# Battery cabinet for a three-phase UPS

**Who and why**
- Data rooms and hospitals run a separate three-phase UPS and need a floor cabinet that stores its energy.
- Their service staff must replace worn batteries while the UPS stays in operation.

**Volume and cost**
- 1,000 cabinets a year
- Works cost at most €9,000, batteries included

**Fits the UPS beside it**
- 600 mm wide, 1,070 deep without the handle, 1,990 high as rolled in
- Joined to its neighbours by M8 bolts, 64 and 1,020 mm behind the front face, 372.5 and 1,672.5 above the floor
- Plus, midpoint, minus and earth cables arrive from above through M32 glands
- Pole lugs M10 on standard 25 mm bar ends, at 60 mm centres; earth lug M8
- Two RJ45 data sockets

**Electrical**
- ±192 V DC nominal; charged at ±218 V, discharged to ±154 V
- The UPS draws up to 250 A
- At least 28 kWh nominal
- Fault current 10 kA
- A stop signal from the UPS disconnects the batteries; they can be reconnected while the UPS is dead

**Service**
- From the front only, with cabinets on both sides
- Batteries change in modules of at most 26 kg, without tools
- A module pulled out too fast must not fall

**Safety and site**
- Indoors, 0 to 40 °C, IP20
- With the door open and a module out, the IEC 60529 test finger reaches nothing live
- At most 0.1 Ω from any outer panel to the earth terminal
- At most 400 kg empty, rolled in by two people; at most 1,400 kg filled

The designer's answer:

**How many batteries, and in what lumps**

The charging voltage points to the chemistry. ±218 V over 96 lead cells a side is 2.27 V a cell, an ordinary float voltage. Lithium would be lighter, but its cells cost more and every string would need its own cell management. With €9,000 for everything, I take sealed 12 V, 9 Ah lead-acid blocks, 151 × 65 × 94 mm and 2.7 kg.

A string of ±192 V is 32 blocks, or 3.46 kWh. Eight strings give 27.6 kWh, just short; nine give 31.1 kWh. Half a string, 16 blocks, would weigh 43 kg and break the 26 kg limit. So each half becomes two modules of eight: 21.6 kg of blocks, about 23 kg complete. One string is a row of four modules with the midpoint between the second and third, and there are 36 modules.

Blocks lying across a module would need 4 × 151 = 604 mm of width. Standing on end with their lids sideways, they fit lanes of 130, four in 520, between uprights 524 apart. Rows then repeat every 185 mm, the first shelf at 312 and the ninth at 1,792.

**Carrying nine rows**

I allow 25.2 kg a module, about 2 kg above my count, so a shelf is rated for 101 kg. With 345 kg for the empty cabinet, 36 modules bring the rated filled mass to 1,252 kg.

Shelves hung from the corner posts would leave their long sides unsupported. Instead, four uprights, 240 wide in 3 mm steel, stand beside the lanes, with small pressed ledges under the shelves' flanges. The uprights stand on the base between the feet, so each base edge must work as a beam. Half the rows weigh 4.46 kN; shared equally by two uprights on a 956 mm span, that bends the edge with 586 N·m. A sill closes it to a 38 × 38 × 3 box with 4.5 cm³ of section modulus: 129 MPa, in steel that yields at 235, before the side braces help.

A module clears the shelf structure above by 1.5 mm, so sag matters. A plain 2 mm plate would sag about 18 mm. Three hat sections, 15 deep, bring the sag between its sides to about 0.2 mm if they share the load equally.

On an uneven floor two feet may carry everything: at 1,400 kg that is 6.9 kN each, against a rating of 7.8. The castors roll the cabinet in empty; it is filled on its feet, which are turned from above with a hexagon key.

**Changing a module live**

Plug-in leads at the front are the cheap answer, but they put a live cable in the technician's hand and can be forgotten. I put the connector at the rear, where sliding the module home makes the contact. The receptacle floats by at least 2.8 mm each way, and its two noses centre in the module's plug before the blades arrive. Each blade ends 22 mm deep in a pocket too narrow for a finger.

Screwed modules would need a tool. A zinc pawl on a leaf spring stands up in front of each module instead. When the module is drawn 302 mm, the pawl rises into a window in its floor and catches it, with the blocks' centre still 56 mm behind the shelf's edge. The pawl's front leans over the front edge of its window in the shelf, so a pull draws it up rather than down.

The door must clear a bayed neighbour. A pin at the frame's face, 34 mm back, would swing the door's edge 21 mm into it. I set the pins 7.5 mm behind the door's face and 14 mm inside the cabinet's side, on cranked tongues; the edge then stays 1.1 mm inside the cabinet's width. At 90° the door's back would clear the left lane by only 4 mm, so it opens to 120°, where a stay stops and holds it.

**Current and its guards**

Three vertical copper bars, 25 × 5, collect the rows behind a steel back plane. I rate the path for 250 A: 2 A/mm², and 3.6 at the 11 mm terminal holes. With one row out, the others carry 250 / 8 = 31 A each, so each module has a 40 A fuse. The breaker is rated 250 A, 500 V DC and 20 kA.

A contactor would be one more switch to buy and mount. I use the breaker's undervoltage release: the stop signal drops it. Two supply cards feed from the batteries' side, so the breaker closes with the UPS dead.

Clear polycarbonate covers the bars and terminals; steel guards close the room under the first shelf. The door's hexagons, 10 across flats, open 69% of their field, and air leaves through rear and roof slots without a fan.

**What the volume pays for**

A thousand cabinets don't pay for large press tools. Panels, shelves and back plane are punched on a turret press and folded; many other sheet parts are laser-cut. The frame is mostly S235, welded in a jig and powder coated; the skins are DC01, shelves and back plane galvanised DX51D.

Thirty-six thousand modules do pay for tools. Trays and covers are moulded in flame-retardant ABS, plugs and receptacles in glass-filled PBT. The deep tray walls lean 1°, which adds 2.8 mm a side at the rim and still leaves 4 mm between modules. Pawls are die-cast, contacts and straps blanked, and the 27,000 shelf stiffeners roll-formed. Blocks, fuses, breaker, insulators, castors, feet, hinges and locks are bought.

**Order of assembly**

The frame is welded and coated, then gets castors and feet. Shelves go in from the bottom up with their latches staked on. The back plane is fitted out on a bench, enters from behind and is wired in place. The breaker panel, copper links, cards and guards follow, then sides, roof and rear. Modules are built aside, with the fuse as the last connection, and slid in; the door comes last.

**Check against the brief**

The plug-in breaker and the front control fuses asked for below are still missing from the model that follows. They hold up its release, and so does the buyer's answer on service from behind.

- Size: met, 600 × 1,070 × 1,990; the handle stands out 10.5 mm. The feet can raise the cabinet up to 14 mm more, so it must be levelled with the UPS.
- Baying bolts, glands, lugs and data sockets: met. The bolt holes lie 64 and 1,020 mm behind the front face, 372.5 and 1,672.5 above the floor. There are four 32.3 mm gland holes, 11 mm holes in 25 mm bar ends at 60 mm centres, an M8 earth stud and two RJ45 data sockets.
- Energy: met, 31.1 kWh against 28.
- Voltage: breaker and fuses are rated 500 V for 436 V; insulation to be tested.
- 250 A: the path is rated for it; temperature rise to be tested.
- 10 kA: the breaker is rated for 20 kA; bars and module fuses are to be tested.
- Stop and dead restart: provided, to be tested.
- Mass: met, 345 kg empty against 400, and 1,252 kg filled against 1,400; rolling in by two people to be tested.
- Module: met, about 23 kg against 26, changed from the front without tools once the door is unlocked. Lifted down by hand from 1,792 mm, it can fall on someone; a lift table must take it, at a cost to be worked out.
- Change while the UPS runs: the other eight rows then carry 31 A each, under 40 A fuses. That the contacts stand this, and being parted and joined live, must be tested; the surge into a fresh row must be worked out, then tested.
- Service from the front only: met for modules and cards; missed for the breaker's rear bolts, receptacles, row boards, current sensors, cable lugs, test pins and control fuses, which are reached from behind or from the side. A plug-in breaker, with the control fuses beside it, must come out to the front; its room has to be worked out. I ask the buyer whether receptacles, row boards, sensors, lugs and test pins may be reached from behind.
- Fast pull: the catch is there; I estimate 2.5 kN on a pawl at 0.5 m/s, to be tested.
- Test finger and IP20, 0.1 Ω, and 0 to 40 °C: to be tested.
- Cost: not costed; parts and labour must be added up against the €9,000 before release. Standard lead blocks, tools mainly for parts made in tens of thousands, and folded sheet elsewhere serve it.

Some weak spots stay open. The busbars stay live until the breaker is off and one module is withdrawn from each half of every row; the output terminals, until the UPS is cut off as well. A meter must prove them dead before a guard comes off, but the bars lie 59 mm behind their guard and the terminals 70 mm, too deep for a probe's tip. Six brass pins, screwed into bars and terminals, therefore end 1 mm behind 4 mm holes in the guards, which a finger can't enter. The guards also need a label that warns of live bars; the model has none yet. The filled cabinet must not be rolled, and the castors have no brakes. Wheel wedges 25 mm high must go with the cabinet, but aren't in the model yet; they would pass under the base, 41 mm off the floor, and hold it until it stands on its feet. For storage, three control fuses must be drawn or the cards drain the batteries. The 388 separate harnesses, mostly short links between blocks, are much handwork, whose hours belong in the costing.

design.py (build123d, millimetres) builds the pieces and their assembly, and ends with product, the parts list, where each made piece names the folder of its shop programs. Its other words: bodies: what moves as one, the first standing still; joins: how the copies of a body hold; joints: a tree, each at 0 in the pose drawn; after: joints that move first; holds_by: the pair that keeps a setting, or hand, or load; stops: copies that meet at the end of a range; loops: pins that close a linkage; rolls: how it runs on the floor; order: each copy with the way it comes from, and how far; show: about six seconds of the product at work; comes_out: pulls right out; along: threaded on before the wire is fixed; bends: pressed aside as the other moves; limbs: a latch, tab or flap that bends as part of its piece; yearly: how many are made in a year; spec: the ratings, loads, sizes and flows of such a product; tools: tool points with their payload; harnesses: wires and cables with their ends, holds and runs, cut to length. Part 1 of 5:

FILE: design.py
"""Modular UPS battery cabinet: nine rows of four plug-in 96 V units, +-192 V DC, 250 A."""
import math

from build123d import *


# Envelope. The door's face is y = 0, the cabinet's middle x = 0.
WIDTH, HEIGHT = 600, 1990
DEPTH = 1070
HALF = WIDTH / 2

# Forms and folds in sheet
COLLAR_H = 1.5
SHELF_LEDGE = (24, 6, 3.5)  # length, width and height of the bridges in the uprights that the shelves lie on
SKIN_R = 2  # inside radius of the folds in door, sides and rear
DECK_BRIDGE, PLANE_BRIDGE = (32, 6, 5.5), (26, 5, 4.5)  # length, width and height of the bridges that take cable ties

# Welded frame
FRAME_FRONT, FRAME_REAR = 34, 1050
FRAME_MID, FRAME_DEPTH = (FRAME_FRONT + FRAME_REAR) / 2, FRAME_REAR - FRAME_FRONT
FLOOR_GAP, DECK, BASE_T = 41, 79, 3
PLINTH_W, PLINTH_H, PLINTH_D, PLINTH_R, PLINTH_T = 592, 31, 28, 8, 2
POST_W, POST_D, POST_LIP, POST_SOLE, POST_T = 36, 60, 12, 34, 2.5
POST_Y = (FRAME_FRONT + POST_D / 2, FRAME_REAR - POST_D / 2)
TOP, POST_TOP, TOP_T = 1986, 1966, 3
POST_MID = (DECK + POST_TOP) / 2
BAY_HALF = 262  # between the uprights, which are welded on spacers, and between the sills under them
FIT_GAP = 0.5  # beside shelves and back plane; their flanges spring out under the screws
SHELF_HALF = BAY_HALF - FIT_GAP
CHANNEL_Y, CHANNEL_W, SILL_NOTCH = (420, 775), 60, 45
UPRIGHT_Y, UPRIGHT_W, UPRIGHT_D, UPRIGHT_T, UPRIGHT_HOLES, UPRIGHT_LEDGES = (220, 705), 240, 21, 3, 100, 50
BRACE_Z, BRACE_H, BRACE_T, BRACE_NOTCH = (600, 1160, 1720), 80, 2, 10
BRACE_D = UPRIGHT_D - UPRIGHT_T + BRACE_T
LASH_SLOT, LASH_PITCH, LASH_SLOTS = (16, 5), 25, 4  # the UPS's cables are strapped to the braces on their way down
LUG_W, LUG_H, LUG_T = 22, 24, 5
NUT_PLATE_W, NUT_PLATE_L, NUT_PLATE_T, NUT_PITCH = 15, 60, 6, 40  # inside the front posts, for the screws of hinges and keeper
ANCHOR_X, ANCHOR_Y, ANCHOR_PITCH, ANCHOR_DROP = 120, 290, 40, 23  # pairs of M8 threads for pallet and floor brackets
BAYING_Z = (-650, 650)  # M8 bolts through the posts join the cabinet to the UPS
LIFT_X, LIFT_Y, LIFT_BAR = 276, (FRAME_FRONT + 24, FRAME_REAR - 24), (584, 30, 8)  # M10 eye bolts in two bars over the posts lift the empty cabinet
DECK_TIE_X, DECK_TIE_PITCH, PANEL_TIE, CROSS_TIES = (0, 100, 200), 120, (-17, 215), ((75, 300), (75, 330))
DECK_TIE_Y = [740 - DECK_TIE_PITCH * k for k in range(4)]
DECK_TIES = [*[(x, y) for x in DECK_TIE_X for y in DECK_TIE_Y], PANEL_TIE]
TIE_POST_W, TIE_POST_H, TIE_POST_FOOT, TIE_POST_T, TIE_NECK, TIE_NECK_Z = 20, 90, 22, 2, 8, 78
BUSH_AT, BUSH_HOLE, BUSH_BORE = (247, 60), 20, 16  # the data cables leave through the deck

CASTOR_X, CASTOR_H, WHEEL_D, WHEEL_W = 217, 70, 50, 30
CASTOR_Y, CASTOR_TRAIL, CASTOR_PLATE, CASTOR_HOLES, CASTOR_T = (150, 934), 20, 72, 54, 3
CASTOR_BAR_W, CASTOR_BAR_R, CASTOR_BAR_T = 130, 8, DECK - BASE_T - CASTOR_H
FOOT_X, FOOT_PAD, FOOT_LIFT = 280, 30, 35
FOOT_NECK, FOOT_STUD, FOOT_PITCH, FOOT_NUT_H = 13, 100, 1.75, 10  # M12
FOOT_KEY, FOOT_SOCKET = 6, 8  # a hexagon key turns the foot from above, through the post's open side
FOOT_TURNS = 28  # they lift the castors 14 mm off the floor; then a clip on the stud meets the post's sole, with the nut still full
FOOT_CLIP = DECK + POST_T + FOOT_TURNS * FOOT_PITCH - FOOT_LIFT

# Front door: two stiles and a crowned, perforated sheet between two caps
DOOR_HALF, DOOR_BOTTOM, DOOR_T, STILE_T, CAP_T = 298, 76, 1.2, 1.5, 2
DOOR_D, STILE_RETURN, CAP_FLANGE, CAP_FLANGE_HALF = 31, 12, 18, 282
LINER_BACK, CAP_BACK = DOOR_D - STILE_T, DOOR_D - STILE_T + CAP_T
DOOR_MID, DOOR_L = (DOOR_BOTTOM + HEIGHT) / 2, HEIGHT - DOOR_BOTTOM - 2 * CAP_T
LINER_L = DOOR_L - 2 * (CAP_T + 1)  # the liners end short of the caps' bends, and pass the stay's pull through the caps' flanges
STILE_INNER, BEVEL_FOOT, BEVEL_CREST, BEVEL_R = 224, 237, 252, 8
MESH_HALF, CROWN_R = 234, 1830
MESH_AF, MESH_PITCH, MESH_ROW, MESH_COLUMNS, MESH_BANDS = 10, 12, 10.45, 37, 89
BADGE_X, BADGE_Z, BADGE_W, BADGE_H, BADGE_T = -184, 1970, 86, 30, 1
# The pins stand close behind the door's face, on cranked tongues, so the door opens fully beside a bayed cabinet
HINGE_X, HINGE_Y, HINGE_Z, HINGE_PIN, HINGE_LIFT = -286, 7.5, (150, 1916), 8, 12
HINGE_TONGUE, HINGE_T, HINGE_CRANK, HINGE_CRANK_ANGLE = 11, 10, 12, 40
HINGE_PLATE_W, HINGE_PLATE_T, HINGE_PLATE_L, HINGE_SCREW_X = 26, 6, 56, -280
HINGE_EYE, HINGE_CLIP = 8, 8.8  # a clip on the upper pin keeps the door from being lifted off
HINGE_SCREWS = [(HINGE_EYE + s * NUT_PITCH) / 2 for s in (1, -1)]  # one above the eye and one below share its load
HINGE_WINDOW = ((HINGE_EYE - HINGE_PLATE_L) / 2 - HINGE_LIFT - 2, (HINGE_EYE + HINGE_PLATE_L) / 2 + 2)  # in the door's back, with room to lift it off
HINGE_NOTCH = (-HINGE_T - HINGE_LIFT - 2, HINGE_LIFT + 2)
HINGE_WELD_PLATE, HINGE_NOTCH_Y, HINGE_WINDOW_Y, DOOR_SWING = (36, 3, 90), 3.7, 19, 120
BUMPER_X, BUMPER_Z, BUMPER_H = 290, (300, 1750), 3.5  # the cam draws the door 0.5 into them

# Door stay: a link from a lug on the door's foot to a pin in a slotted track; the slot's end stops the door, and a bow spring holds it there
STAY_PIVOT, STAY_L, STAY_W, STAY_T, STAY_LUG_W, STAY_PLAY = (-160, 43), 340, 20, 6, 70, 0.2
TRACK_Y, TRACK_W, TRACK_T, TRACK_RISE, TRACK_LAND, TRACK_RAMP, TRACK_FOOT, TRACK_SCREW = 67, 28, 3, 6, 14, 16, 22, 7
BOW_W, BOW_T, BOW_SPAN, BOW_RISE, BOW_CREST, BOW_TOE = 20, 0.6, 36, 3.3, 12, 8  # the pin's head presses it down by 1, with 70 N
SHOULDER_D, SHOULDER_L, SHOULDER_THREAD = 8, 4, 9  # DIN 923 M6
TRACK_Z = DECK + TRACK_RISE
STAY_Z = TRACK_Z + TRACK_T + STAY_PLAY

# Swing handle, about its spindle
HANDLE_X, HANDLE_Z, HANDLE_W, HANDLE_L, HANDLE_TOP = 272, 1108, 26, 144, 14
LEVER_W, LEVER_L, LEVER_T, LEVER_PIVOT, KEY_DROP, KEY_D = 17, 118, 8, -6, 108, 12
HANDLE_CUT_W, HANDLE_CUT_L, HANDLE_DISH, HANDLE_SCREWS = 20, 134, 14, (-50, -86)
CAM_Y, CAM_T, CAM_W, CAM_L, SPINDLE_SQUARE = 22.2, 4, 18, 32, 8
KEEPER_X, KEEPER_W, KEEPER_T, KEEPER_Z, KEEPER_SCREW_X, KEEPER_SCREW_DROP = 274, 20, 2.5, HANDLE_Z - 38, 277, 33
KEEPER_H, KEEPER_RAMP_X, KEEPER_RAMP_L, KEEPER_RAMP_H, KEEPER_RAMP_ANGLE = 17, 268, 8, 9, 22  # the ramp ends 2 clear of the right-hand lane
KEEPER_SCREWS = [KEEPER_SCREW_DROP + s * NUT_PITCH / 2 for s in (-1, 1)]

# Sides, rear and roof
# A side panel stands on two hooks in the deck and two ears hold it to the top brace. It comes off only when lifted, which its cam bars.
SIDE_T, SIDE_D, SIDE_GAP, SIDE_LIFT = 1.2, 14, 2, 9
SIDE_W, SIDE_H = FRAME_DEPTH - 2 * POST_D - 2 * SIDE_GAP, POST_TOP - SIDE_LIFT - SIDE_GAP - DECK
SIDE_MID = DECK + SIDE_H / 2
HOOK_Y, HOOK_W, HOOK_IN, HOOK_DROP, HOOK_SLOT, EAR_PLAY = 300, 30, 22, SIDE_LIFT - SIDE_GAP, 4, 0.5
EAR_IN, EAR_W, EAR_H, EAR_NOTCH = HALF - BAY_HALF - UPRIGHT_D + EAR_PLAY, 8, 30, (5, 10)
EAR_Y = BRACE_Z[-1] + (BRACE_H - BRACE_NOTCH) / 2 - HOOK_DROP - SIDE_MID
SIDE_RIB_Z, SIDE_RIB_L, SIDE_RIB_D = (260, 840, 1420), 860, 12
SIDE_LOCK_L, SIDE_CAM_IN, SIDE_CAM_PLAY, LOCK_CUT, LOCK_CUT_FLATS = 18, 18.2, 1.5, 19.2, 16.2  # cut-out of a 19 mm cam lock
SIDE_LOCK_Z = BRACE_Z[-1] - BRACE_H / 2 - SIDE_CAM_PLAY - CAM_L
LOCK_DISH_D, LOCK_DISH_H, LOCK_DISH_Y = 32, 3.5, SIDE_LOCK_Z - SIDE_MID  # locks and grips lie sunk, so the cabinet stands flush against the UPS
SIDE_GRIPS, SIDE_GRIP_CUT, SIDE_GRIP_D = [(s * 150, 1050 - SIDE_MID) for s in (-1, 1)], (86, 30), 22
GRIP_DISH, GRIP_DISH_R, GRIP_DISH_H = (96, 40), 4, 2
REAR_T, REAR_HALF, REAR_PAN_HALF, REAR_BOTTOM, REAR_TOP = 1.2, 298, 268, 80, 1985
REAR_SCREW_X, REAR_SCREW_Z = 283, (-870, -290, 290, 870)
VENT_W, VENT_L, VENT_PITCH, VENT_ROW, REAR_FIELDS = 6, 60, 16, 70, (-660, 0, 660)
ROOF_T, ROOF_W, ROOF_L, ROOF_Y, ROOF_LAP = 1.2, 520, 720, 440, 30
GLAND_PLATE_W, GLAND_PLATE_L, GLAND_PLATE_Y = 460, 170, 935
GLAND_HOLE, GLAND_X = 32.3, (-150, -50, 50, 150)  # gland holes M32: three poles and earth
ROOF_SCREWS = [(s * (ROOF_W - ROOF_LAP) / 2, k * (ROOF_L - ROOF_LAP) / 2) for s in (-1, 1) for k in (-1, 1)]
GLAND_SCREWS = [(s * (GLAND_PLATE_W - ROOF_LAP) / 2, k * (GLAND_PLATE_L - ROOF_LAP) / 2) for s in (-1, 1) for k in (-1, 1)]

# Shelves, from the middle of the front edge of the top face
ROWS, ROW_PITCH, FIRST_SHELF, LANES, LANE_PITCH = 9, 185, 312, 4, 130
SHELF_Z = [FIRST_SHELF + ROW_PITCH * row for row in range(ROWS)]
LANE_X = [LANE_PITCH * (lane - (LANES - 1) / 2) for lane in range(LANES)]
SHELF_T, SHELF_LIP = 2, 9
SHELF_Y, SHELF_L, SHELF_FLANGE, SHELF_STOP, SHELF_SCREW_DROP = 38, 725.3, 23, 14, 14
SHELF_SCREW_Y = [y - UPRIGHT_HOLES for y in UPRIGHT_Y]
RAIL_X, RAIL_TOP, RAIL_H, RAIL_FROM, RAIL_TO = 30, 4, 4, 50, 700  # two embossed guides a lane
STIFFENER_Y, STIFFENER_L, STIFFENER_D, STIFFENER_T = (135, 390, 645), 514, 15, 2
HAT_CROWN, HAT_BRIM = 50, 15
TOP_RIB_D = TOP - TOP_T - (SHELF_Z[-1] + ROW_PITCH - SHELF_T - STIFFENER_D)
LATCH_W, LATCH_H = 28, 6
LATCH_T, LATCH_FACE, LATCH_ROOT, LATCH_SPINE, LATCH_PRESS = 0.6, 24, 75, 20, 7  # the pawl stands 2 clear of a unit, which grows by 1 at 40 C
LATCH_WINDOW, LATCH_STAKES = (13, 36), [(x, LATCH_ROOT + LATCH_SPINE / 2) for x in LANE_X]
HEM_EDGE = LATCH_WINDOW[0] + 0.4  # the hem's edge cams a pressed pawl back, so that its toe rises clear of the window's edge
LATCH_JOGGLE = (68, 54)  # here each leaf steps down under its pawl
PAWL_PLAY, PAWL_TOE, PAWL_LEAN, PAWL_CREST, PAWL_TAIL, PAWL_T = 0.5, 1, 6, 3.5, 46, 3
PAWL_STUDS, PAWL_SHOULDER, PAWL_STUD, PAWL_HEAD, PAWL_HEAD_T = [(s * 7, 37) for s in (-1, 1)], 4, 3.2, 6, 0.8
PAWL_SOLE, PAWL_NECK, PAWL_SLIDE = -SHELF_T - PAWL_T, LATCH_T + 0.1, (-1.2, 0.4)  # the pawl slides on its leaf until it bears on the shelf
STAKE_BORE, STAKE_MOUTH, STAKE_HEAD, STAKE_HEAD_T = 4, 5, 7.8, 0.5

# Battery unit, from the middle of its front bottom edge
UNIT_Y, UNIT_L, UNIT_W, TRAY_H, WALL, TRAY_FLOOR, DRAFT, DEEP_DRAFT = 64, 699, 115, 160, 2.5, 3, 0.6, 1
LEAN, FASCIA_LEAN = (TRAY_H * math.tan(math.radians(angle)) for angle in (DEEP_DRAFT, DRAFT))
FASCIA_W, FASCIA_H, GRIP_W, GRIP_H, GRIP_Z, GRIP_ROOM, THICKEST = 126, 172, 84, 24, 40, 30, 4.4  # the grip lies low, where the wall is thickest
FASCIA_BACK = [(1.3, 0), (1.3 + FASCIA_LEAN, TRAY_H), (2.4, TRAY_H), (2.2, FASCIA_H)]
GROOVE_H, CATCH_WINDOW = 4.5, (280, 300)  # the pawl catches a drawn unit while its centre of mass is still 50 behind the shelf's edge
RUNNER_X, RUNNER_H, RUNNERS = 50, 4, ((30, 270), (490, 650))  # 1.5 under the shelf above; between the runners a caught unit has room to be lifted over the pawl
TOWER_W, TOWER_L, TOWER_H, TOWER_Y = 26, 24, 150, (58, 606.5)  # their hollows are narrower than the pawl, which rides across them
CLAW_Y, CLAW_L, CLAW_H, CLAW_GAP, CLAW_PLAY = [100 + 145 * k for k in range(5)], 12, 5, 3, 0.2  # claws along both edges of the cover slide under lugs on the tray's rim
RIM_LUG_L, COVER_SLIDE, COVER_LIP = 10, 11, 7
BLOCK_L, BLOCK_W, BLOCK_H, BLOCKS, BLOCK_PITCH = 151, 65, 94, 8, 65.5  # 12 V 9 Ah, on end, lids toward +x
BLOCK_X, BLOCK_Z, BLOCK_Y = -54.5, GROOVE_H + WALL, [103 + BLOCK_PITCH * k for k in range(BLOCKS)]
TAB_W, TAB_T, TAB_APART, TAB_OUT, TAB_ROOT, TAB_TIP = 6.3, 0.8, 45, 6, 126, 137  # quick-connect tabs 6.3 x 0.8
TAB_L, TAB_GRIP = 9, 4  # a strap's tab; a push-on terminal grips so far from a tab's tip
STRAP_T, STRAP_W, PLUG_X, PLUG_Y, PLUG_Z = 0.8, 10, 44, 704.5, 128
FIRST_TAB, LAST_TAB = BLOCK_Y[0] - TAB_APART / 2, BLOCK_Y[-1] + TAB_APART / 2
FUSE_D, FUSE_L, FUSE_CAP, FUSE_Y, FUSE_DROP, FUSE_CLIPS, FUSE_STOPS, FUSE_GRIP = 14.3, 51, 13, 624.5, 16, 19, 52.5, 0.2  # fuse 14 x 51
BLADE_PITCH, BLADE_RECESS, BARB, LANCE_L, SLOT_PLAY = 28, 22, 0.55, 14, 0.1  # the test finger of IEC 60529 wedges in a pocket 5 short of the blade
STRAP_X, BLADE_TIP, CLIP_Z = PLUG_X - STRAP_T / 2, PLUG_Y - BLADE_RECESS, PLUG_Z + (BLADE_PITCH + STRAP_W) / 2
PLUG_W, PLUG_H, PLUG_L, POCKET_D, POCKET_WALL, POCKET_FLARE, PLUG_FLANGES = 15, 58, 43, 40, 3, 2.75, 6.3
FUSE_BASE_L, FUSE_BASE_W = 66, 13  # a ledge moulded on the plug
STRAP_SCREW, STRAP_BOSS_D, STRAP_BOSS_L = 14, 6.5, 11  # behind the front fuse clip and above the fuse, a screw holds its strap on the plug
PAD_W, PAD_L, PAD_T, COVER_PAD_W, COVER_PAD_T = 44, 510, 6, 12, 3
KERB_X = BLOCK_X + BLOCK_H + 0.5
GATE_Y, GATE_SPOT, GATE_PAD_H = 380, 7, 1.5  # the tray's sprue
ROOT_R = 0.6  # inside corners of the mouldings

# Back plane and floating receptacles
PLANE_Y, PLANE_T, PLANE_D, PLANE_RETURN, PLANE_BOTTOM, PLANE_TOP = 774, 2, 106, 22, 280, 1982
FIXED_ROWS = SHELF_Z[::4]
BAY_VENT_W, BAY_VENT_L, BAY_VENT_PITCH, BAY_VENTS, BAY_VENT_Z = 5, 30, 12, 6, 42
SENSOR_TIE, FLANGE_TIE = (-18, 300), (850, 300)
RETAINER_TIE = (-26, -24)  # the row bus is tied to a bar between two slots of each retainer, and to a bridge below it
ROW_TIES = [(PLUG_X + RETAINER_TIE[0], z + 20) for z in SHELF_Z]
NOSE_W, NOSE_H, NOSE_L, NOSE_TIP, NOSE_GAP, SOCKET_H, SOCKET_SHOULDER, SOCKET_BACK, FLOAT = 9.5, 52, 46, 4, 9.5, 60, -6, 12, 2.8
BLADE_SLOT, FUNNEL, FUNNEL_D = (2.2, STRAP_W + 1.6), (4.8, STRAP_W + 3.2), 2.5  # a funnel gathers a blade that comes 2 off centre
SOCKET_WINDOW = [size + 2 * (ROOT_R + FLOAT) for size in (NOSE_W, SOCKET_H)]
FLANGE_W, FLANGE_H, FLANGE_T, FLANGE_PLAY = 26, 76, 3, 0.4
SOCKET_X, SOCKET_Y = [x + PLUG_X for x in LANE_X], PLANE_Y + PLANE_T
CONTACT_W, CONTACT_WEB, CONTACT_ROOT, CONTACT_NIP, CONTACT_TAB_Z, CONTACT_TAB_END = 5.6, 7.5, -4, 7.5 - NOSE_L, 6.5, 23
CONTACT_EDGE, CONTACT_HEEL, CONTACT_CATCH, CONTACT_BARB = CONTACT_TAB_Z + TAB_W, 6.2, 10, 0.9  # a sprung lance on the tab's outer edge locks the contact in
RETAINER_T, RETAINER_H, RETAINER_WEB, RETAINER_END = 1, 120, 84, 16
RETAINER_SCREWS = [(s * 160, 54) for s in (-1, 1)]  # beside the busbars, where a driver reaches them
TUCK_W, TUCK_L, TUCK_H, TUCK_LAP = 16, 12, PLANE_T + RETAINER_T + 0.3, 3  # two lanced tabs take the lower edge of each retainer
TUCK_REACH = TUCK_L - TUCK_H * math.tan(math.radians(45 / 2))

# Copper bars 25 x 5 for plus, midpoint and minus
BAR_W, BAR_T, BAR_END, BAR_NEXT = 25, 5, 12.5, 30  # bar end 25: holes 12.5 from the end and 30 on
BUS_X = [PLUG_X + k * LANE_PITCH for k in (-1, 0, 1)]
INSULATOR_H, INSULATOR_Z = 40, [z + 36 for z in FIXED_ROWS]
BUS_Y, BUS_BOTTOM, BUS_TOP = SOCKET_Y + INSULATOR_H, 237.5, 1950
LAP_Z = (BUS_BOTTOM + BAR_END, BUS_BOTTOM + BAR_END + BAR_NEXT)
FEED_Z, FEED_TURNS, OUTPUT_TURNS = 222, ((280, 760), (260, 760), (240, 760)), (600, 760)
TERMINAL_PITCH, TERMINAL_Y, TERMINAL_TOP = 60, 915, 210
SUPPORT_Y, SUPPORT_H, SUPPORT_L, SUPPORT_T, SUPPORT_SCREWS = 830, 16, 180, 2, [(-30, -34), (30, 34)]
OUTPUT_Z = DECK + SUPPORT_H + INSULATOR_H
SENSOR_Z, SENSOR_W, SENSOR_SCREW, SENSOR_SOCKET = 308, 52, 33, 12
ROW_BOARD_W, ROW_BOARD_TOP, ROW_BOARD_DROP, ROW_LEAD_X = 96, 14, 62, 40  # from the bolt that holds a row's board on the midpoint bar
BOARD_LIFT, PILLAR_H, PILLAR_D, PILLAR_NECK, PILLAR_HOLE, PILLAR_BORE = 10, 12.5, 14, 9.8, 10, 5.5  # its neck stands proud of the board, so the bolt clamps only metal
PILLAR_CHAMFER = 0.3
PROP_DROP, PROP_HOLE = 56, 4  # a nylon support under the board's lower end keeps it square
TAP_FOOT_T, TAP_BODY, TAP_CAP_X, TAP_CAP_D, TAP_CAP_END, TAP_MOUTH = 2, (13, 51, 0, 46, -12, 12), 38, 20, 70, (30, 12)  # the control fuses sit on the lower lap bolts
EARTH_AT, STUD_FLANGE, RING_T = (0, 1005), 3, 1  # a ring lug's palm is 1 thick

# Guards. With the units and the bottom panel they shut in all bare metal; each comes off only with a tool
GUARD_Y, GUARD_T, GUARD_BOTTOM, GUARD_SCREW_X, GUARD_SCREW_Z = PLANE_Y + PLANE_D, 2, 276, 248, (380, 1150, 1920)
GUARD_VENT_X, GUARD_VENT_Z = -195, (420, 1950)  # out of a finger's reach of the bars
LAP_GUARD_T, LAP_GUARD_TOP, LAP_GUARD_WING, LAP_GUARD_FOOT, LAP_GUARD_NOTCH = 2, 305, 62, (-70, 175, 36), (156, 216)
LAP_GUARD_SCREWS, LAP_GUARD_COLLARS = [(x, GUARD_Y + 25) for x in (-10, 150)], [(k * 220, 292) for k in (-1, 0, 1)]
GUARD_SCREWS = [*[(s * GUARD_SCREW_X, z) for s in (1, -1) for z in GUARD_SCREW_Z], *LAP_GUARD_COLLARS]
SHIELD_Y, SHIELD_W, SHIELD_H, SHIELD_SCREWS = 990, 170, 280, [(-60, 16), (60, 16)]
SHIELD_TAB, SHIELD_TAB_Z, SHIELD_SLOT = (20, 10), (30, 165), (GUARD_T + 1, 22)  # tabs on the terminal guard's sides and lid enter the guards before it
CABLE_SLOT, CABLE_Y = 22, 929  # the UPS's cables pass its lid
# Test pins on bars and terminals end close behind small holes in the guards, where a meter's probe reaches them and a finger doesn't
TEST_PIN_W, TEST_HOLE, TEST_GAP = 8, 4, 1
BUS_TEST_Z, TERMINAL_TEST_Z = SHELF_Z[4] + PLUG_Z + 45, TERMINAL_TOP - 60  # between two row boards, and below the cable lugs
BUS_PIN_L, TERMINAL_PIN_L = GUARD_Y - TEST_GAP - BUS_Y - BAR_T, SHIELD_Y - TEST_GAP - TERMINAL_Y - BAR_T
SIDE_GUARD_Y, SIDE_GUARD_W = sum(UPRIGHT_Y) / 2, UPRIGHT_Y[1] - UPRIGHT_Y[0] - UPRIGHT_W - 2
SIDE_GUARD_T, SIDE_GUARD_H, SIDE_GUARD_FOOT, SIDE_GUARD_SCREWS = 2, 228, (22, 130), [(14, s * 50) for s in (-1, 1)]

# Bottom panel with the breaker and four cards
PANEL_HALF, PANEL_BOTTOM, PANEL_TOP, PANEL_T = 259, 80, 292, 2
PANEL_Y, PANEL_FLANGE, PANEL_SCREWS = 84, 14, [(s * 251, z) for s in (-1, 1) for z in (98, 272)]
BREAKER_X, BREAKER_Z, BEZEL_W, BEZEL_H, BEZEL_T = -169, 181, 118, 105, 4
BREAKER_W, BREAKER_H, BREAKER_D, POLE_PITCH, STUD_Z, STUD_L = 105, 161, 86, 35, 68, 20
BREAKER_Y = PANEL_Y + PANEL_T
STUD_Y = BREAKER_Y + BREAKER_D + STUD_L
POLE_X = [BREAKER_X + k * POLE_PITCH for k in (-1, 0, 1)]
TERMINAL_X = [BREAKER_X + k * TERMINAL_PITCH for k in (-1, 0, 1)]
BREAKER_STUDS = [(k * POLE_PITCH, s * STUD_Z) for s in (1, -1) for k in (-1, 0, 1)]
BREAKER_SCREWS = [(s * 35, k * 25) for s in (-1, 1) for k in (-1, 1)]
ACCESSORY_OUT, ACCESSORY_Y, ACCESSORY_Z = 8, 45, -64  # socket of the breaker's release and auxiliary contact
TOGGLE_W, TOGGLE_T, TOGGLE_L, TOGGLE_PIVOT, TOGGLE_ON = 24, 12, 48, 24, 22
BRACKET_SCREWS = [(s * 71, k * 38) for s in (-1, 1) for k in (-1, 1)]
BRACKET_H, BRACKET_HALF, BRACKET_INNER, BRACKET_T = 100, 81, 54, 2
RATING_X, RATING_Z, RATING_W, RATING_H, RATING_T = -145, 104, 168, 28, 0.5
ADDRESS_X, ADDRESS_Z, ADDRESS_W, ADDRESS_H, ADDRESS_SCREW, PORT_Z = -17, 177, 36, 74, 30, 234
SWITCH_CUT, PORT_CUT = (20, 10), (18, 15)
SWITCH_L, PORT_L, RJ45_DEPTH = 28, 32, 14
CARD_X, CARD_W, CARD_H, CARD_T, CARD_SCREW, MONITOR_MORE = 161, 158, 33, 1.5, 69, 31
PULL_L, PULL_HOLE = 34, 20  # a tab with a finger hole at each card's right end
CARD_Z = [257 - 38 * k for k in range(4)]  # monitor, communication, two supplies
JACK_X, JACK_W, JACK_H = (-21, 1), 16, 13.5  # RJ45
JACK_PEG_Y = 6.9
JACK_HOLES = ((11.43, JACK_PEG_Y, 3.25), (15.5, JACK_PEG_Y - 3.05, 1.6))  # pitch, y and size of the holes for pegs and screen tabs
BOARD_W, BOARD_L, BOARD_T, BOARD_DROP, BOARD_SCREWS = 120, 160, 1.6, 10.5, [(-45, 12), (45, 12)]
CAGE_T, CAGE_H, CAGE_L, CAGE_HALF, CAGE_FLANGE, CARD_WINDOW = 1.5, 170, 169, 60.5, 17, (124, 29)
GUIDE_Y, GUIDE_L, GUIDE_GAP, GUIDE_H, CAGE_SCREW_Z = 85, 120, 2.4, 3, 50
FINGERS, FINGER_PITCH, TONGUE_W, TONGUE_L = 22, 3.96, 90.9, 10  # card edge 2 x 22 at 0.156 inch
EDGE_SOCKET, EDGE_SLOT, CAGE_BOARD_T = (99, 9.4, 15.5), (91.2, 1.8, 7.6), 2
CAGE_SCREWS = [(s * CARD_SCREW, k * CAGE_SCREW_Z) for s in (-1, 1) for k in (-1, 1)]
CAGE_Z = sum(CARD_Z) / len(CARD_Z) - BOARD_DROP + BOARD_T / 2
SLOT_Z = [z - BOARD_DROP + BOARD_T / 2 - CAGE_Z for z in CARD_Z]  # the boards' middle planes, from the cage's middle
# The cage board's headers, pin by pin: fused taps, panel harness, plus sensor, minus sensor and row bus
HEADERS = {"J5": ["PLUS", None, "MID", None, "MINUS"],
           "J6": ["ADR1", "ADR2", "ADR4", "ADR8", "GND", "AUX", "GND", "UVR_HI", "UVR_LO", "RS_TX", "RS_RX", "GND"],
           "J7": ["+5V", "I2", "GND"],
           "J8": ["+5V", "I1", "GND", "+5V", "GND", "ROW_CLK", "ROW_DATA"]}
# A row board's header: four pins toward the monitor, four to the row above; the boards form one shift register
ROW_HEADER = [*HEADERS["J8"][3:], "+5V", "GND", "ROW_CLK", "NEXT_DATA"]

# Fasteners of the current joints, by thread: flats, head and nut of ISO 4017 and 4032; outside and thickness of a DIN 6908 conical washer
HEXAGONS = {5: (8, 3.5, 4.7), 6: (10, 4, 5.2), 8: (13, 5.3, 6.8), 10: (16, 6.4, 8.4)}
CONICAL_WASHERS = {5: (11, 1.2), 6: (14, 1.5), 8: (18, 2), 10: (23, 2.5)}
PLAIN_WASHER_T = 1
# DIN 6799 clips, by groove: outside, mouth and thickness
CLIPS = {5: (11, 4.1, 0.7), 9: (18.5, 7.6, 1.1)}

CUT = Mode.SUBTRACT
ON_Z = (Align.CENTER, Align.CENTER, Align.MIN)
UNDER_Z = (Align.CENTER, Align.CENTER, Align.MAX)
UP, DOWN, FRONT, REAR, LEFT, RIGHT = (0, 0, 1), (0, 0, -1), (0, -1, 0), (0, 1, 0), (-1, 0, 0), (1, 0, 0)


# ---------------------------------------------------------------- sketch planes and sheet-metal features

def level(z):
    """Sketch in x, y; extrudes upward."""
    return Plane.XY.offset(z)


def facing(y):
    """Sketch in x, z; extrudes toward the front."""
    return Plane.XZ.offset(-y)


def across(x):
    """Sketch in y, z; extrudes to the right."""
    return Plane.YZ.offset(x)


def span(u0, u1, v0, v1, mode=Mode.ADD):
    """A rectangle by its limits."""
    with Locations(((u0 + u1) / 2, (v0 + v1) / 2)):
        Rectangle(abs(u1 - u0), abs(v1 - v0), mode=mode)


def pad(x0, x1, y0, y1, z0, z1, mode=Mode.ADD):
    """A rectangular pad or pocket by its limits."""
    with Locations(((x0 + x1) / 2, (y0 + y1) / 2, (z0 + z1) / 2)):
        Box(abs(x1 - x0), abs(y1 - y0), abs(z1 - z0), mode=mode)


def pierce(plane, points, d, depth):
    """Round holes from a sketch plane."""
    with BuildSketch(plane) as holes:
        with Locations(*points):
            Circle(d / 2)
    extrude(holes.sketch, depth, mode=CUT)


def clip_groove(groove, z):
    """For a DIN 6799 clip that lies on that level of an upright pin."""
    outside, _, t = CLIPS[groove]
    with BuildSketch(level(z)) as ring:
        Circle(outside / 2)
        Circle(groove / 2, mode=CUT)
    extrude(ring.sketch, t + 0.05, mode=CUT)


def roots(part, point):
    """The edges round what stands on the face through that point."""
    face = min(part.faces(), key=lambda face: face.distance_to(point))
    return [edge for wire in face.inner_wires() for edge in wire.edges()]


def strip(start, heading, steps, t):
    """Section of sheet t thick, left of a line of flats (lengths) and bends (angle, inside radius)."""
    at, way = Vector(*start), Vector(1, 0).rotate(Axis.Z, heading)
    left = way.rotate(Axis.Z, 90)
    edges = [Edge.make_line(at, at + left * t)]
    for step in steps:
        if isinstance(step, tuple):
            angle, r = step
            centre = at + left * (r + t if angle > 0 else -r)
            for arm in (at - centre, at + left * t - centre):
                edges.append(Edge.make_three_point_arc(*(centre + arm.rotate(Axis.Z, angle * f) for f in (0, 0.5, 1))))
            at, way, left = centre + (at - centre).rotate(Axis.Z, angle), way.rotate(Axis.Z, angle), left.rotate(Axis.Z, angle)
        else:
            edges += [Edge.make_line(p, p + way * step) for p in (at, at + left * t)]
            at += way * step
    section = Face(Wire([*edges, Edge.make_line(at, at + left * t)]))
    return section if section.normal_at().Z > 0 else -section


def folded(corners, t, radius=None):
    """Section of sheet t thick, left of the line through the corners; the inside radius is t, the one given, or a corner's third number."""
    legs = [Vector(*b[:2]) - Vector(*a[:2]) for a, b in zip(corners, corners[1:])]
    steps, used = [], 0
    for corner, a, b in zip(corners[1:], legs, legs[1:]):
        turn, r = math.atan2(a.cross(b).Z, a.dot(b)), (*corner, radius or t)[2]
        setback = (r + t if turn > 0 else r) * math.tan(abs(turn) / 2)
        steps += [a.length - used - setback, (math.degrees(turn), r)]
        used = setback
    return strip(corners[0], math.degrees(math.atan2(legs[0].Y, legs[0].X)), [*steps, legs[-1].length - used], t)


def channel(width, depth, t, radius=None):
    """A channel with its back on v = 0 and its flanges toward -v."""
    return folded([(width / 2, -depth), (width / 2, 0), (-width / 2, 0), (-width / 2, -depth)], t, radius)


def hat(crown, brim, depth, t, radius=None):
    """A hat section with its brims on v = 0 and its crown toward +v; outside sizes."""
    inner, outer = crown / 2 - t, crown / 2 + brim
    return folded([(-outer, 0), (-inner, 0), (-inner, depth - t), (inner, depth - t), (inner, 0), (outer, 0)], t, radius)


def pan(length, width, depth, t, radius=None):
    """A sheet with its face on z = 0 and four flanges folded down."""
    corner = t + (radius or t)
    extrude(Plane.XZ * channel(length, depth, t, radius), width / 2 - corner, both=True)
    extrude(Plane.YZ * channel(width, depth, t, radius), length / 2 - corner, both=True)


def collars(plane, points, d, t, height=COLLAR_H):
    """Tapped holes whose collars are drawn out of the sheet's face, along the plane's normal."""
    with BuildSketch(plane) as rims:
        with Locations(*points):
            Circle((d + t) / 2)
    extrude(rims.sketch, height)
    pierce(plane.offset(height), points, d, -math.copysign(abs(height) + t, height))


def bridges(places, size, t):
    """Straps slit along x and pressed up from the sheet's face; a cable tie passes under each, or a shelf lies on it."""
    length, width, height = size
    mitre = t * math.tan(math.radians(45 / 2))
    for drop, foot, mode in ((0, length + mitre, Mode.ADD), (t, length - mitre, CUT)):
        with BuildSketch(*[Plane(place.offset(-drop).origin, place.x_dir, -place.y_dir) for place in places]) as ramps:
            Trapezoid(foot, height, 45, align=(Align.CENTER, Align.MIN))
        extrude(ramps.sketch, width / 2, both=True, mode=mode)


def deck_bridges():
    return [Plane((x, y - FRAME_MID, 0), along, UP) for ties, along in ((DECK_TIES, REAR), (CROSS_TIES, RIGHT)) for x, y in ties]


def plane_bridges():
    """By their places: x and z on the web, y and z on the right flange."""
    return {**{at: Plane((at[0], PLANE_T, at[1]), UP, REAR) for at in (SENSOR_TIE, *ROW_TIES)},
            FLANGE_TIE: Plane((SHELF_HALF - PLANE_T, FLANGE_TIE[0] - PLANE_Y, FLANGE_TIE[1]), UP, LEFT)}


def plane_tucks():
    """On the back plane's rear face, at the middle of each lance's opening; y is up."""
    return [Plane((x, PLANE_T, z + PLUG_Z - RETAINER_H / 2 + TUCK_LAP - TUCK_REACH + TUCK_L / 2), LEFT, REAR) for z in SHELF_Z for x in BUS_X[::2]]


def shelf_ledges():
    return [Plane((0, s * UPRIGHT_LEDGES, z - SHELF_FLANGE - SHELF_LEDGE[1] / 2 - DECK), REAR, LEFT) for s in (-1, 1) for z in SHELF_Z]



def anchor_collars():
    """On the inner faces of the pan's side and rear flanges."""
    pair = (-ANCHOR_PITCH / 2, ANCHOR_PITCH / 2)
    return [*[Plane((s * (HALF - BASE_T), ANCHOR_Y - FRAME_MID + y, -ANCHOR_DROP), z_dir=(-s, 0, 0)) for s in (-1, 1) for y in pair],
            *[Plane((s * ANCHOR_X + x, FRAME_DEPTH / 2 - BASE_T, -ANCHOR_DROP), z_dir=FRONT) for s in (-1, 1) for x in pair]]


def deck_screws():
    """Two each for terminal support, lap guard, terminal guard and side guards: x, y and the thickness that they hold."""
    return [*[(BREAKER_X + x, SUPPORT_Y + y, SUPPORT_T) for x, y in SUPPORT_SCREWS], *[(x, y, LAP_GUARD_T) for x, y in LAP_GUARD_SCREWS],
            *[(BREAKER_X + x, SHIELD_Y + y, GUARD_T) for x, y in SHIELD_SCREWS],
            *[(s * (BAY_HALF + x), SIDE_GUARD_Y + y, SIDE_GUARD_T) for s in (1, -1) for x, y in SIDE_GUARD_SCREWS]]


def make_base_pan():
    with BuildPart() as base:
        pan(WIDTH, FRAME_DEPTH, DECK - FLOOR_GAP, BASE_T)
        with BuildSketch(Plane((0, -FRAME_MID, 0))):
            with Locations(*[(s * FOOT_X, y) for s in (-1, 1) for y in POST_Y]):
                Circle(13 / 2)
            with Locations(*[(s * CASTOR_X, y) for s in (-1, 1) for y in CASTOR_Y]):
                with GridLocations(CASTOR_HOLES, CASTOR_HOLES, 2, 2):
                    Circle(8 / 2)  # tapped M8 in line with the castor bars
            with Locations((0, FRAME_MID)):
                with GridLocations(WIDTH - 2 * (HOOK_IN - SKIN_R) - HOOK_SLOT, 2 * HOOK_Y, 2, 2):
                    Rectangle(HOOK_SLOT, HOOK_W + 2)  # the side panels hook in here
            with Locations(*[(x, y) for x, y, _ in deck_screws()], *[(x, TRACK_Y) for x in track_screws()]):
                Circle(5 / 2)  # tapped M5
            with Locations(BUSH_AT):
                Circle(BUSH_HOLE / 2)
        extrude(amount=-BASE_T, mode=CUT)
        for flange in anchor_collars():
            collars(flange, [(0, 0)], 8, BASE_T)  # tapped M8
        bridges(deck_bridges(), DECK_BRIDGE, BASE_T)
    return base.part


def make_plinth():
    with BuildPart() as plinth:
        extrude(Plane.YZ * folded([(0, PLINTH_H), (-PLINTH_D, PLINTH_H, PLINTH_R), (-PLINTH_D, 0), (0, 0)], PLINTH_T), PLINTH_W / 2, both=True)
    return plinth.part


def make_base_sill():
    """Closes the pan's right edge into a box beam, its web under the uprights; the bottom flange gives way to the feet."""
    bottom, half = FLOOR_GAP - DECK, FRAME_DEPTH / 2 - 2 * BASE_T
    with BuildPart() as sill:
        extrude(Plane.XZ * folded([(BAY_HALF, -BASE_T), (BAY_HALF, bottom), (HALF - BASE_T, bottom)], BASE_T), half, both=True)
        for s in (-1, 1):
            pad(BAY_HALF, HALF, s * half, s * (half - SILL_NOTCH), bottom, bottom + 3 * BASE_T, CUT)
    return sill.part


def make_base_channel():
    with BuildPart() as beam:
        extrude(Plane.YZ * channel(CHANNEL_W, DECK - BASE_T - FLOOR_GAP, BASE_T), BAY_HALF, both=True)
    return beam.part


def make_castor_bar():
    with BuildPart() as bar:
        extrude(Plane.YZ * channel(CASTOR_BAR_W, DECK - BASE_T - FLOOR_GAP, CASTOR_BAR_T, CASTOR_BAR_R), BAY_HALF, both=True)
        with BuildSketch():
            with GridLocations(2 * CASTOR_X, 0, 2, 1):
                with GridLocations(CASTOR_HOLES, CASTOR_HOLES, 2, 2):
                    Circle(8 / 2)  # tapped M8
            with Locations(*[(x, y - CASTOR_Y[1]) for x, y in LAP_GUARD_SCREWS]):
                Circle(10 / 2)  # room for the tips of the lap guard's screws
        extrude(amount=-CASTOR_BAR_T, mode=CUT)
    return bar.part


def post(leg, holes, d):
    """A lipped channel, its back on x = 0 and open toward -x, with holes in the leg on that side of y. A sole folded from its back doubles the deck over the foot."""
    y, bottom, root = POST_D / 2, DECK - POST_MID, DECK - POST_MID + 3 * POST_T
    with BuildPart() as column:
        extrude(folded([(-POST_W, POST_LIP - y), (-POST_W, -y), (0, -y), (0, y), (-POST_W, y), (-POST_W, y - POST_LIP)], POST_T), POST_TOP - POST_MID, both=True)
        pad(-POST_T, 0, -POST_SOLE / 2 - 5, POST_SOLE / 2 + 5, bottom, root, CUT)  # bend reliefs
        extrude(Plane.XZ * folded([(2 * POST_T - POST_W, bottom), (0, bottom), (0, root)], POST_T), POST_SOLE / 2, both=True)
        pierce(level(bottom), [(FOOT_X - HALF, 0)], 14, POST_T)
        pierce(facing(leg * y), holes, d, leg * POST_T)
        pierce(Plane.YZ, [(0, z) for z in BAYING_Z], 9, -POST_T)
    return column.part


def make_hinge_post():
    return post(1, [(-HINGE_SCREW_X - HALF, z + dz - POST_MID) for z in HINGE_Z for dz in HINGE_SCREWS], 6)


def make_lock_post():
    return post(-1, [(KEEPER_SCREW_X - HALF, KEEPER_Z - dz - POST_MID) for dz in KEEPER_SCREWS], 6)


def rear_post(side):
    return post(side, [(REAR_SCREW_X - HALF, z) for z in REAR_SCREW_Z], 5)  # tapped M5


def make_right_rear_post():
    return rear_post(1)


def make_left_rear_post():
    return rear_post(-1)


def make_top_frame():
    with BuildPart() as top:
        pan(WIDTH, FRAME_DEPTH, TOP - POST_TOP, TOP_T)
        for y, width, length, screws in ((ROOF_Y, ROOF_W, ROOF_L, ROOF_SCREWS), (GLAND_PLATE_Y, GLAND_PLATE_W, GLAND_PLATE_L, GLAND_SCREWS)):
            underside = Plane((0, y - FRAME_MID, -TOP_T))
            with BuildSketch(underside):
                RectangleRounded(width - 2 * ROOF_LAP, length - 2 * ROOF_LAP, 10)
            extrude(amount=TOP_T, mode=CUT)
            pierce(underside, screws, 5, TOP_T)  # tapped M5
        pierce(Plane.XY, [(s * LIFT_X, y - FRAME_MID) for s in (-1, 1) for y in LIFT_Y], 11, -TOP_T)
    return top.part


def make_top_stiffener():
    """Hangs as low as a tenth shelf's stiffener would, and keeps the top row's units from tipping."""
    with BuildPart() as rib:
        extrude(Plane.YZ * hat(HAT_CROWN, HAT_BRIM, TOP_RIB_D, STIFFENER_T), STIFFENER_L / 2, both=True)
    return rib.part


def make_side_brace():
    """Its back is x = 0. It laps over the uprights' flanges and boxes them in; its own flanges give way to them, and to the UPS's cables."""
    shaft = GLAND_PLATE_Y - FRAME_MID
    with BuildPart() as brace:
        section = folded([(-BRACE_D, -BRACE_H / 2), (0, -BRACE_H / 2), (0, BRACE_H / 2), (-BRACE_D, BRACE_H / 2)], BRACE_T)
        extrude(Plane.XZ * section, FRAME_DEPTH / 2 - POST_D, both=True)
        with BuildSketch(Plane.YZ):
            with GridLocations(0, BRACE_H, 1, 2):
                with Locations(*[(y - FRAME_MID + s * (UPRIGHT_W / 2 - UPRIGHT_T), 0) for y in UPRIGHT_Y for s in (-1, 1)]):
                    Rectangle(BRACE_NOTCH, BRACE_NOTCH)
                for ends in ((-FRAME_DEPTH / 2, UPRIGHT_Y[0] - UPRIGHT_W / 2 - FRAME_MID), (shaft - LASH_SLOTS * LASH_PITCH / 2, FRAME_DEPTH / 2)):
                    span(*ends, -BRACE_NOTCH / 2, BRACE_NOTCH / 2)
            with Locations((shaft, 0)):
                with GridLocations(LASH_PITCH, 0, LASH_SLOTS, 1):
                    SlotOverall(*LASH_SLOT, rotation=90)
        extrude(amount=-BRACE_D, mode=CUT)
    return brace.part


def make_shelf_upright():
    y = UPRIGHT_W / 2
    with BuildPart() as upright:
        extrude(folded([(UPRIGHT_D, y), (0, y), (0, -y), (UPRIGHT_D, -y)], UPRIGHT_T), TOP - TOP_T - DECK)
        pierce(Plane.YZ, [(s * UPRIGHT_HOLES, z - SHELF_SCREW_DROP - DECK) for s in (-1, 1) for z in SHELF_Z], 6, UPRIGHT_T)  # tapped M6
        bridges(shelf_ledges(), SHELF_LEDGE, UPRIGHT_T)
    return upright.part


def make_lifting_bar():
    """Doubles the top frame under two eye bolts, and takes the slings' inward pull."""
    with BuildPart() as bar:
        Box(*LIFT_BAR, align=UNDER_Z)
        pierce(Plane.XY, [(s * LIFT_X, 0) for s in (-1, 1)], 10, -LIFT_BAR[2])  # tapped M10
    return bar.part


def make_panel_lug():
    edge = HALF - POST_W - PANEL_SCREWS[-1][0]
    with BuildPart() as lug:
        with BuildSketch(Plane.XZ):
            span(edge - LUG_W, edge, -LUG_H / 2, LUG_H / 2)
            Circle(5 / 2, mode=CUT)  # tapped M5
        extrude(amount=-LUG_T)
    return lug.part


def make_nut_plate():
    with BuildPart() as plate:
        with BuildSketch(Plane.XZ):
            RectangleRounded(NUT_PLATE_W, NUT_PLATE_L, 2)
            with GridLocations(0, NUT_PITCH, 1, 2):
                Circle(5 / 2, mode=CUT)  # tapped M5
        extrude(amount=-NUT_PLATE_T)
    return plate.part


def make_tie_post():
    """Stands on the deck where a harness drops to it; a cable tie sits in its neck. The harness lies on the face y = 0."""
    with BuildPart() as stand:
        extrude(Plane.YZ * folded([(0, TIE_POST_H), (0, 0), (TIE_POST_FOOT, 0)], TIE_POST_T), TIE_POST_W / 2, both=True)
        with BuildSketch(Plane.XZ):
            with Locations(*[(s * TIE_POST_W / 2, TIE_NECK_Z) for s in (-1, 1)]):
                SlotOverall(TIE_POST_W - TIE_NECK, 6)
        extrude(amount=-TIE_POST_T, mode=CUT)
    return stand.part


def make_cable_bush():
    r, bore, catch = BUSH_HOLE / 2 - 0.05, BUSH_BORE / 2, -BASE_T - 0.1
    with BuildPart() as bush:
        with BuildSketch(Plane.XZ):
            Polygon((bore + 1, 1.5), (bore, 0.5), (bore, -10), (r - 0.8, -10), (r + 0.6, catch), (r, catch), (r, 0), (r + 2, 0), (r + 1.5, 1.5), align=None)
        revolve(axis=Axis.Z)
        with Locations((0, 0, -1)):  # slits let the four barbs give
            with PolarLocations(bore, 4):
                Box(6, 1.5, 9, align=UNDER_Z, mode=CUT)
    return bush.part


# ---------------------------------------------------------------- door

def crown(x, behind=0):
    """The point of the door's crown at x, so far behind its face."""
    angle = math.asin(x / CROWN_R)
    return (CROWN_R - behind) * math.sin(angle), CROWN_R - (CROWN_R - behind) * math.cos(angle)


def stile_section():
    """The right stile: a lap behind the mesh, the bevel, the face, the edge and a return."""
    return folded([crown(STILE_INNER, DOOR_T), crown(BEVEL_FOOT, DOOR_T), (BEVEL_CREST, 0, BEVEL_R), (DOOR_HALF, 0), (DOOR_HALF, DOOR_D),
                   (DOOR_HALF - STILE_RETURN, DOOR_D)], STILE_T, SKIN_R)


def make_lock_stile():
    with BuildPart() as stile:
        extrude(stile_section(), DOOR_L / 2, both=True)
        with BuildSketch(Plane.XZ):
            with Locations((HANDLE_X, HANDLE_Z + HANDLE_TOP - HANDLE_L / 2 - DOOR_MID)):
                Rectangle(HANDLE_CUT_W, HANDLE_CUT_L)
        extrude(amount=-STILE_T, mode=CUT)
    return stile.part


def make_hinge_stile():
    with BuildPart() as stile:
        extrude(stile_section(), DOOR_L / 2, both=True)
        mirror(about=Plane.YZ, mode=Mode.REPLACE)
        with BuildSketch(across(-DOOR_HALF)) as notches:  # notches for the hinges, with room to lift the door off
            with Locations(*[(0, z - DOOR_MID) for z in HINGE_Z]):
                span(HINGE_NOTCH_Y, DOOR_D, *HINGE_NOTCH)
                span(HINGE_WINDOW_Y, DOOR_D, *HINGE_WINDOW)
            fillet([v for v in notches.vertices() if v.X < DOOR_D - 1], 4)
        extrude(amount=STILE_RETURN, mode=CUT)
    return stile.part


def stile_liner(windows):
    """A Z that closes the right stile into a box; a window is (inner edge, bottom, top)"""
    web, back = crown(BEVEL_FOOT - 1, DOOR_T + STILE_T), LINER_BACK - STILE_T
    extrude(folded([crown(STILE_INNER, DOOR_T + STILE_T), web, (web[0], back), (DOOR_HALF - 4, back)], STILE_T, SKIN_R), LINER_L / 2, both=True)
    for x, bottom, top in windows:
        pad(x, DOOR_HALF, back, DOOR_D, bottom - DOOR_MID, top - DOOR_MID, CUT)


def make_lock_stile_liner():
    with BuildPart() as liner:
        stile_liner([(HANDLE_X - HANDLE_W, HANDLE_Z - KEY_DROP, HANDLE_Z + HANDLE_TOP)])
    return liner.part


def make_hinge_stile_liner():
    with BuildPart() as liner:
        stile_liner([(HALF - POST_W, z + HINGE_WINDOW[0], z + HINGE_WINDOW[1]) for z in HINGE_Z])
        mirror(about=Plane.YZ, mode=Mode.REPLACE)
    return liner.part

def mesh_band(height, rows):
    """A stretch of the crowned sheet from z = 0, with those rows of staggered hexagons."""
    with BuildPart() as band:
        with BuildSketch():
            with BuildLine():
                for behind in (0, DOOR_T):
                    ThreePointArc(*(crown(x, behind) for x in (-MESH_HALF, 0, MESH_HALF)))
                for x in (-MESH_HALF, MESH_HALF):
                    Line(crown(x), crown(x, DOOR_T))
            make_face()
        extrude(amount=height, dir=UP)
        with BuildPart(mode=Mode.PRIVATE) as punch:
            with BuildSketch(facing(-CROWN_R)):
                RegularPolygon(MESH_AF / 2, 6, major_radius=False, rotation=30)
            extrude(amount=2 * DOOR_T, both=True)
        step = math.degrees(MESH_PITCH / (CROWN_R - DOOR_T / 2))
        with Locations(*[Location((0, CROWN_R, row * MESH_ROW), (k - (MESH_COLUMNS - 1 - row % 2) / 2) * step) for row in rows for k in range(MESH_COLUMNS - row % 2)]):
            add(punch.part, mode=CUT)
    return band.part


def make_door_mesh():
    """One band of holes patterned up the door between two plain margins, and knitted into one sheet."""
    def skin(band, *seams):
        return [face for face in band.faces() if not any(all(abs(v.Z - z) < 0.001 for v in face.vertices()) for z in seams)]

    field = MESH_BANDS * MESH_ROW
    band = Shell(skin(mesh_band(2 * MESH_ROW, (0, 1, 2)), 0, 2 * MESH_ROW))
    margin = skin(mesh_band(DOOR_L / 2 - field, (0,)), 0)
    faces = [face for k in range(MESH_BANDS) for face in band.moved(Pos(0, 0, 2 * MESH_ROW * k - field)).faces()]
    faces += [face.moved(Rot(0, turn, 0) * Pos(0, 0, field)) for turn in (0, 180) for face in margin]
    return Solid(Shell(faces))


def make_badge():
    """A blank name plate, rolled to the door's crown; its back touches y = 0."""
    with BuildPart() as badge:
        with BuildSketch():
            with BuildLine():
                for behind in (0, -BADGE_T):
                    ThreePointArc(*(crown(x, behind) for x in (-BADGE_W / 2, 0, BADGE_W / 2)))
                for x in (-BADGE_W / 2, BADGE_W / 2):
                    Line(crown(x), crown(x, -BADGE_T))
            make_face()
        extrude(amount=BADGE_H / 2, both=True)
    return badge.part


def make_door_cap():
    """Closes the door's top and, turned over, its bottom; its outer face is z = 0. Its flange laps both liners, so the door's corners are stiff."""
    bend = CAP_BACK - 2 * CAP_T
    with BuildPart() as cap:
        with BuildSketch() as plan:
            with BuildLine():
                ThreePointArc(crown(-MESH_HALF), crown(0), crown(MESH_HALF))
                side = [crown(MESH_HALF), crown(BEVEL_FOOT), (BEVEL_CREST, 0), (DOOR_HALF, 0), (DOOR_HALF, DOOR_D)]
                Polyline(*side, *[(-x, y) for x, y in reversed(side)])
            make_face()
            fillet([v for v in plan.vertices() if abs(abs(v.X) - BEVEL_CREST) < 0.1], BEVEL_R + STILE_T)
            fillet([v for v in plan.vertices() if abs(abs(v.X) - DOOR_HALF) < 0.1], SKIN_R + STILE_T)
            span(-CAP_FLANGE_HALF - 2, CAP_FLANGE_HALF + 2, bend - CAP_T, DOOR_D, CUT)  # bend reliefs
        extrude(amount=CAP_T, dir=DOWN)
        extrude(Plane.YZ * folded([(CAP_BACK, -CAP_FLANGE), (CAP_BACK, 0), (bend - CAP_T, 0)], CAP_T), CAP_FLANGE_HALF, both=True)
    return cap.part


def make_lock_cam():
    with BuildPart() as cam:
        with BuildSketch(Plane.XZ):
            with Locations((0, (CAM_W / 2 - CAM_L) / 2)):
                RectangleRounded(CAM_W, CAM_L + CAM_W / 2, 6)
            Rectangle(SPINDLE_SQUARE + 0.2, SPINDLE_SQUARE + 0.2, mode=CUT)
        extrude(amount=-CAM_T)
    return cam.part


def make_door_keeper():
    """A Z on the lock post (y = 0); the cam turns down behind its tongue, over a ramp that draws the door in."""
    tongue, root = CAM_Y - FRAME_FRONT, KEEPER_RAMP_X - KEEPER_X
    tip = (root - KEEPER_RAMP_L, tongue - KEEPER_RAMP_L * math.tan(math.radians(KEEPER_RAMP_ANGLE)))
    with BuildPart() as keeper:
        extrude(Plane.YZ * folded([(0, -KEEPER_SCREWS[1] - 8), (0, 0), (tongue, 0), (tongue, KEEPER_H)], KEEPER_T), KEEPER_W / 2, both=True)
        pad(-KEEPER_W / 2, root + 2, tongue - KEEPER_T, tongue, KEEPER_H - KEEPER_RAMP_H - KEEPER_T, KEEPER_H, CUT)  # a slit frees the ramp
        extrude(level(KEEPER_H) * folded([(root + 2, tongue), (root, tongue), tip], KEEPER_T), -KEEPER_RAMP_H)
        pierce(Plane.XZ, [(KEEPER_SCREW_X - KEEPER_X, -z) for z in KEEPER_SCREWS], 5.5, KEEPER_T)
    return keeper.part


def stay_slider(swing):
    """The x of the stay's sliding pin when the door stands so many degrees open."""
    hinge = Vector(HINGE_X, HINGE_Y)
    pivot = hinge + (Vector(STAY_PIVOT) - hinge).rotate(Axis.Z, -swing)
    return pivot.X + math.sqrt(STAY_L ** 2 - (TRACK_Y - pivot.Y) ** 2)
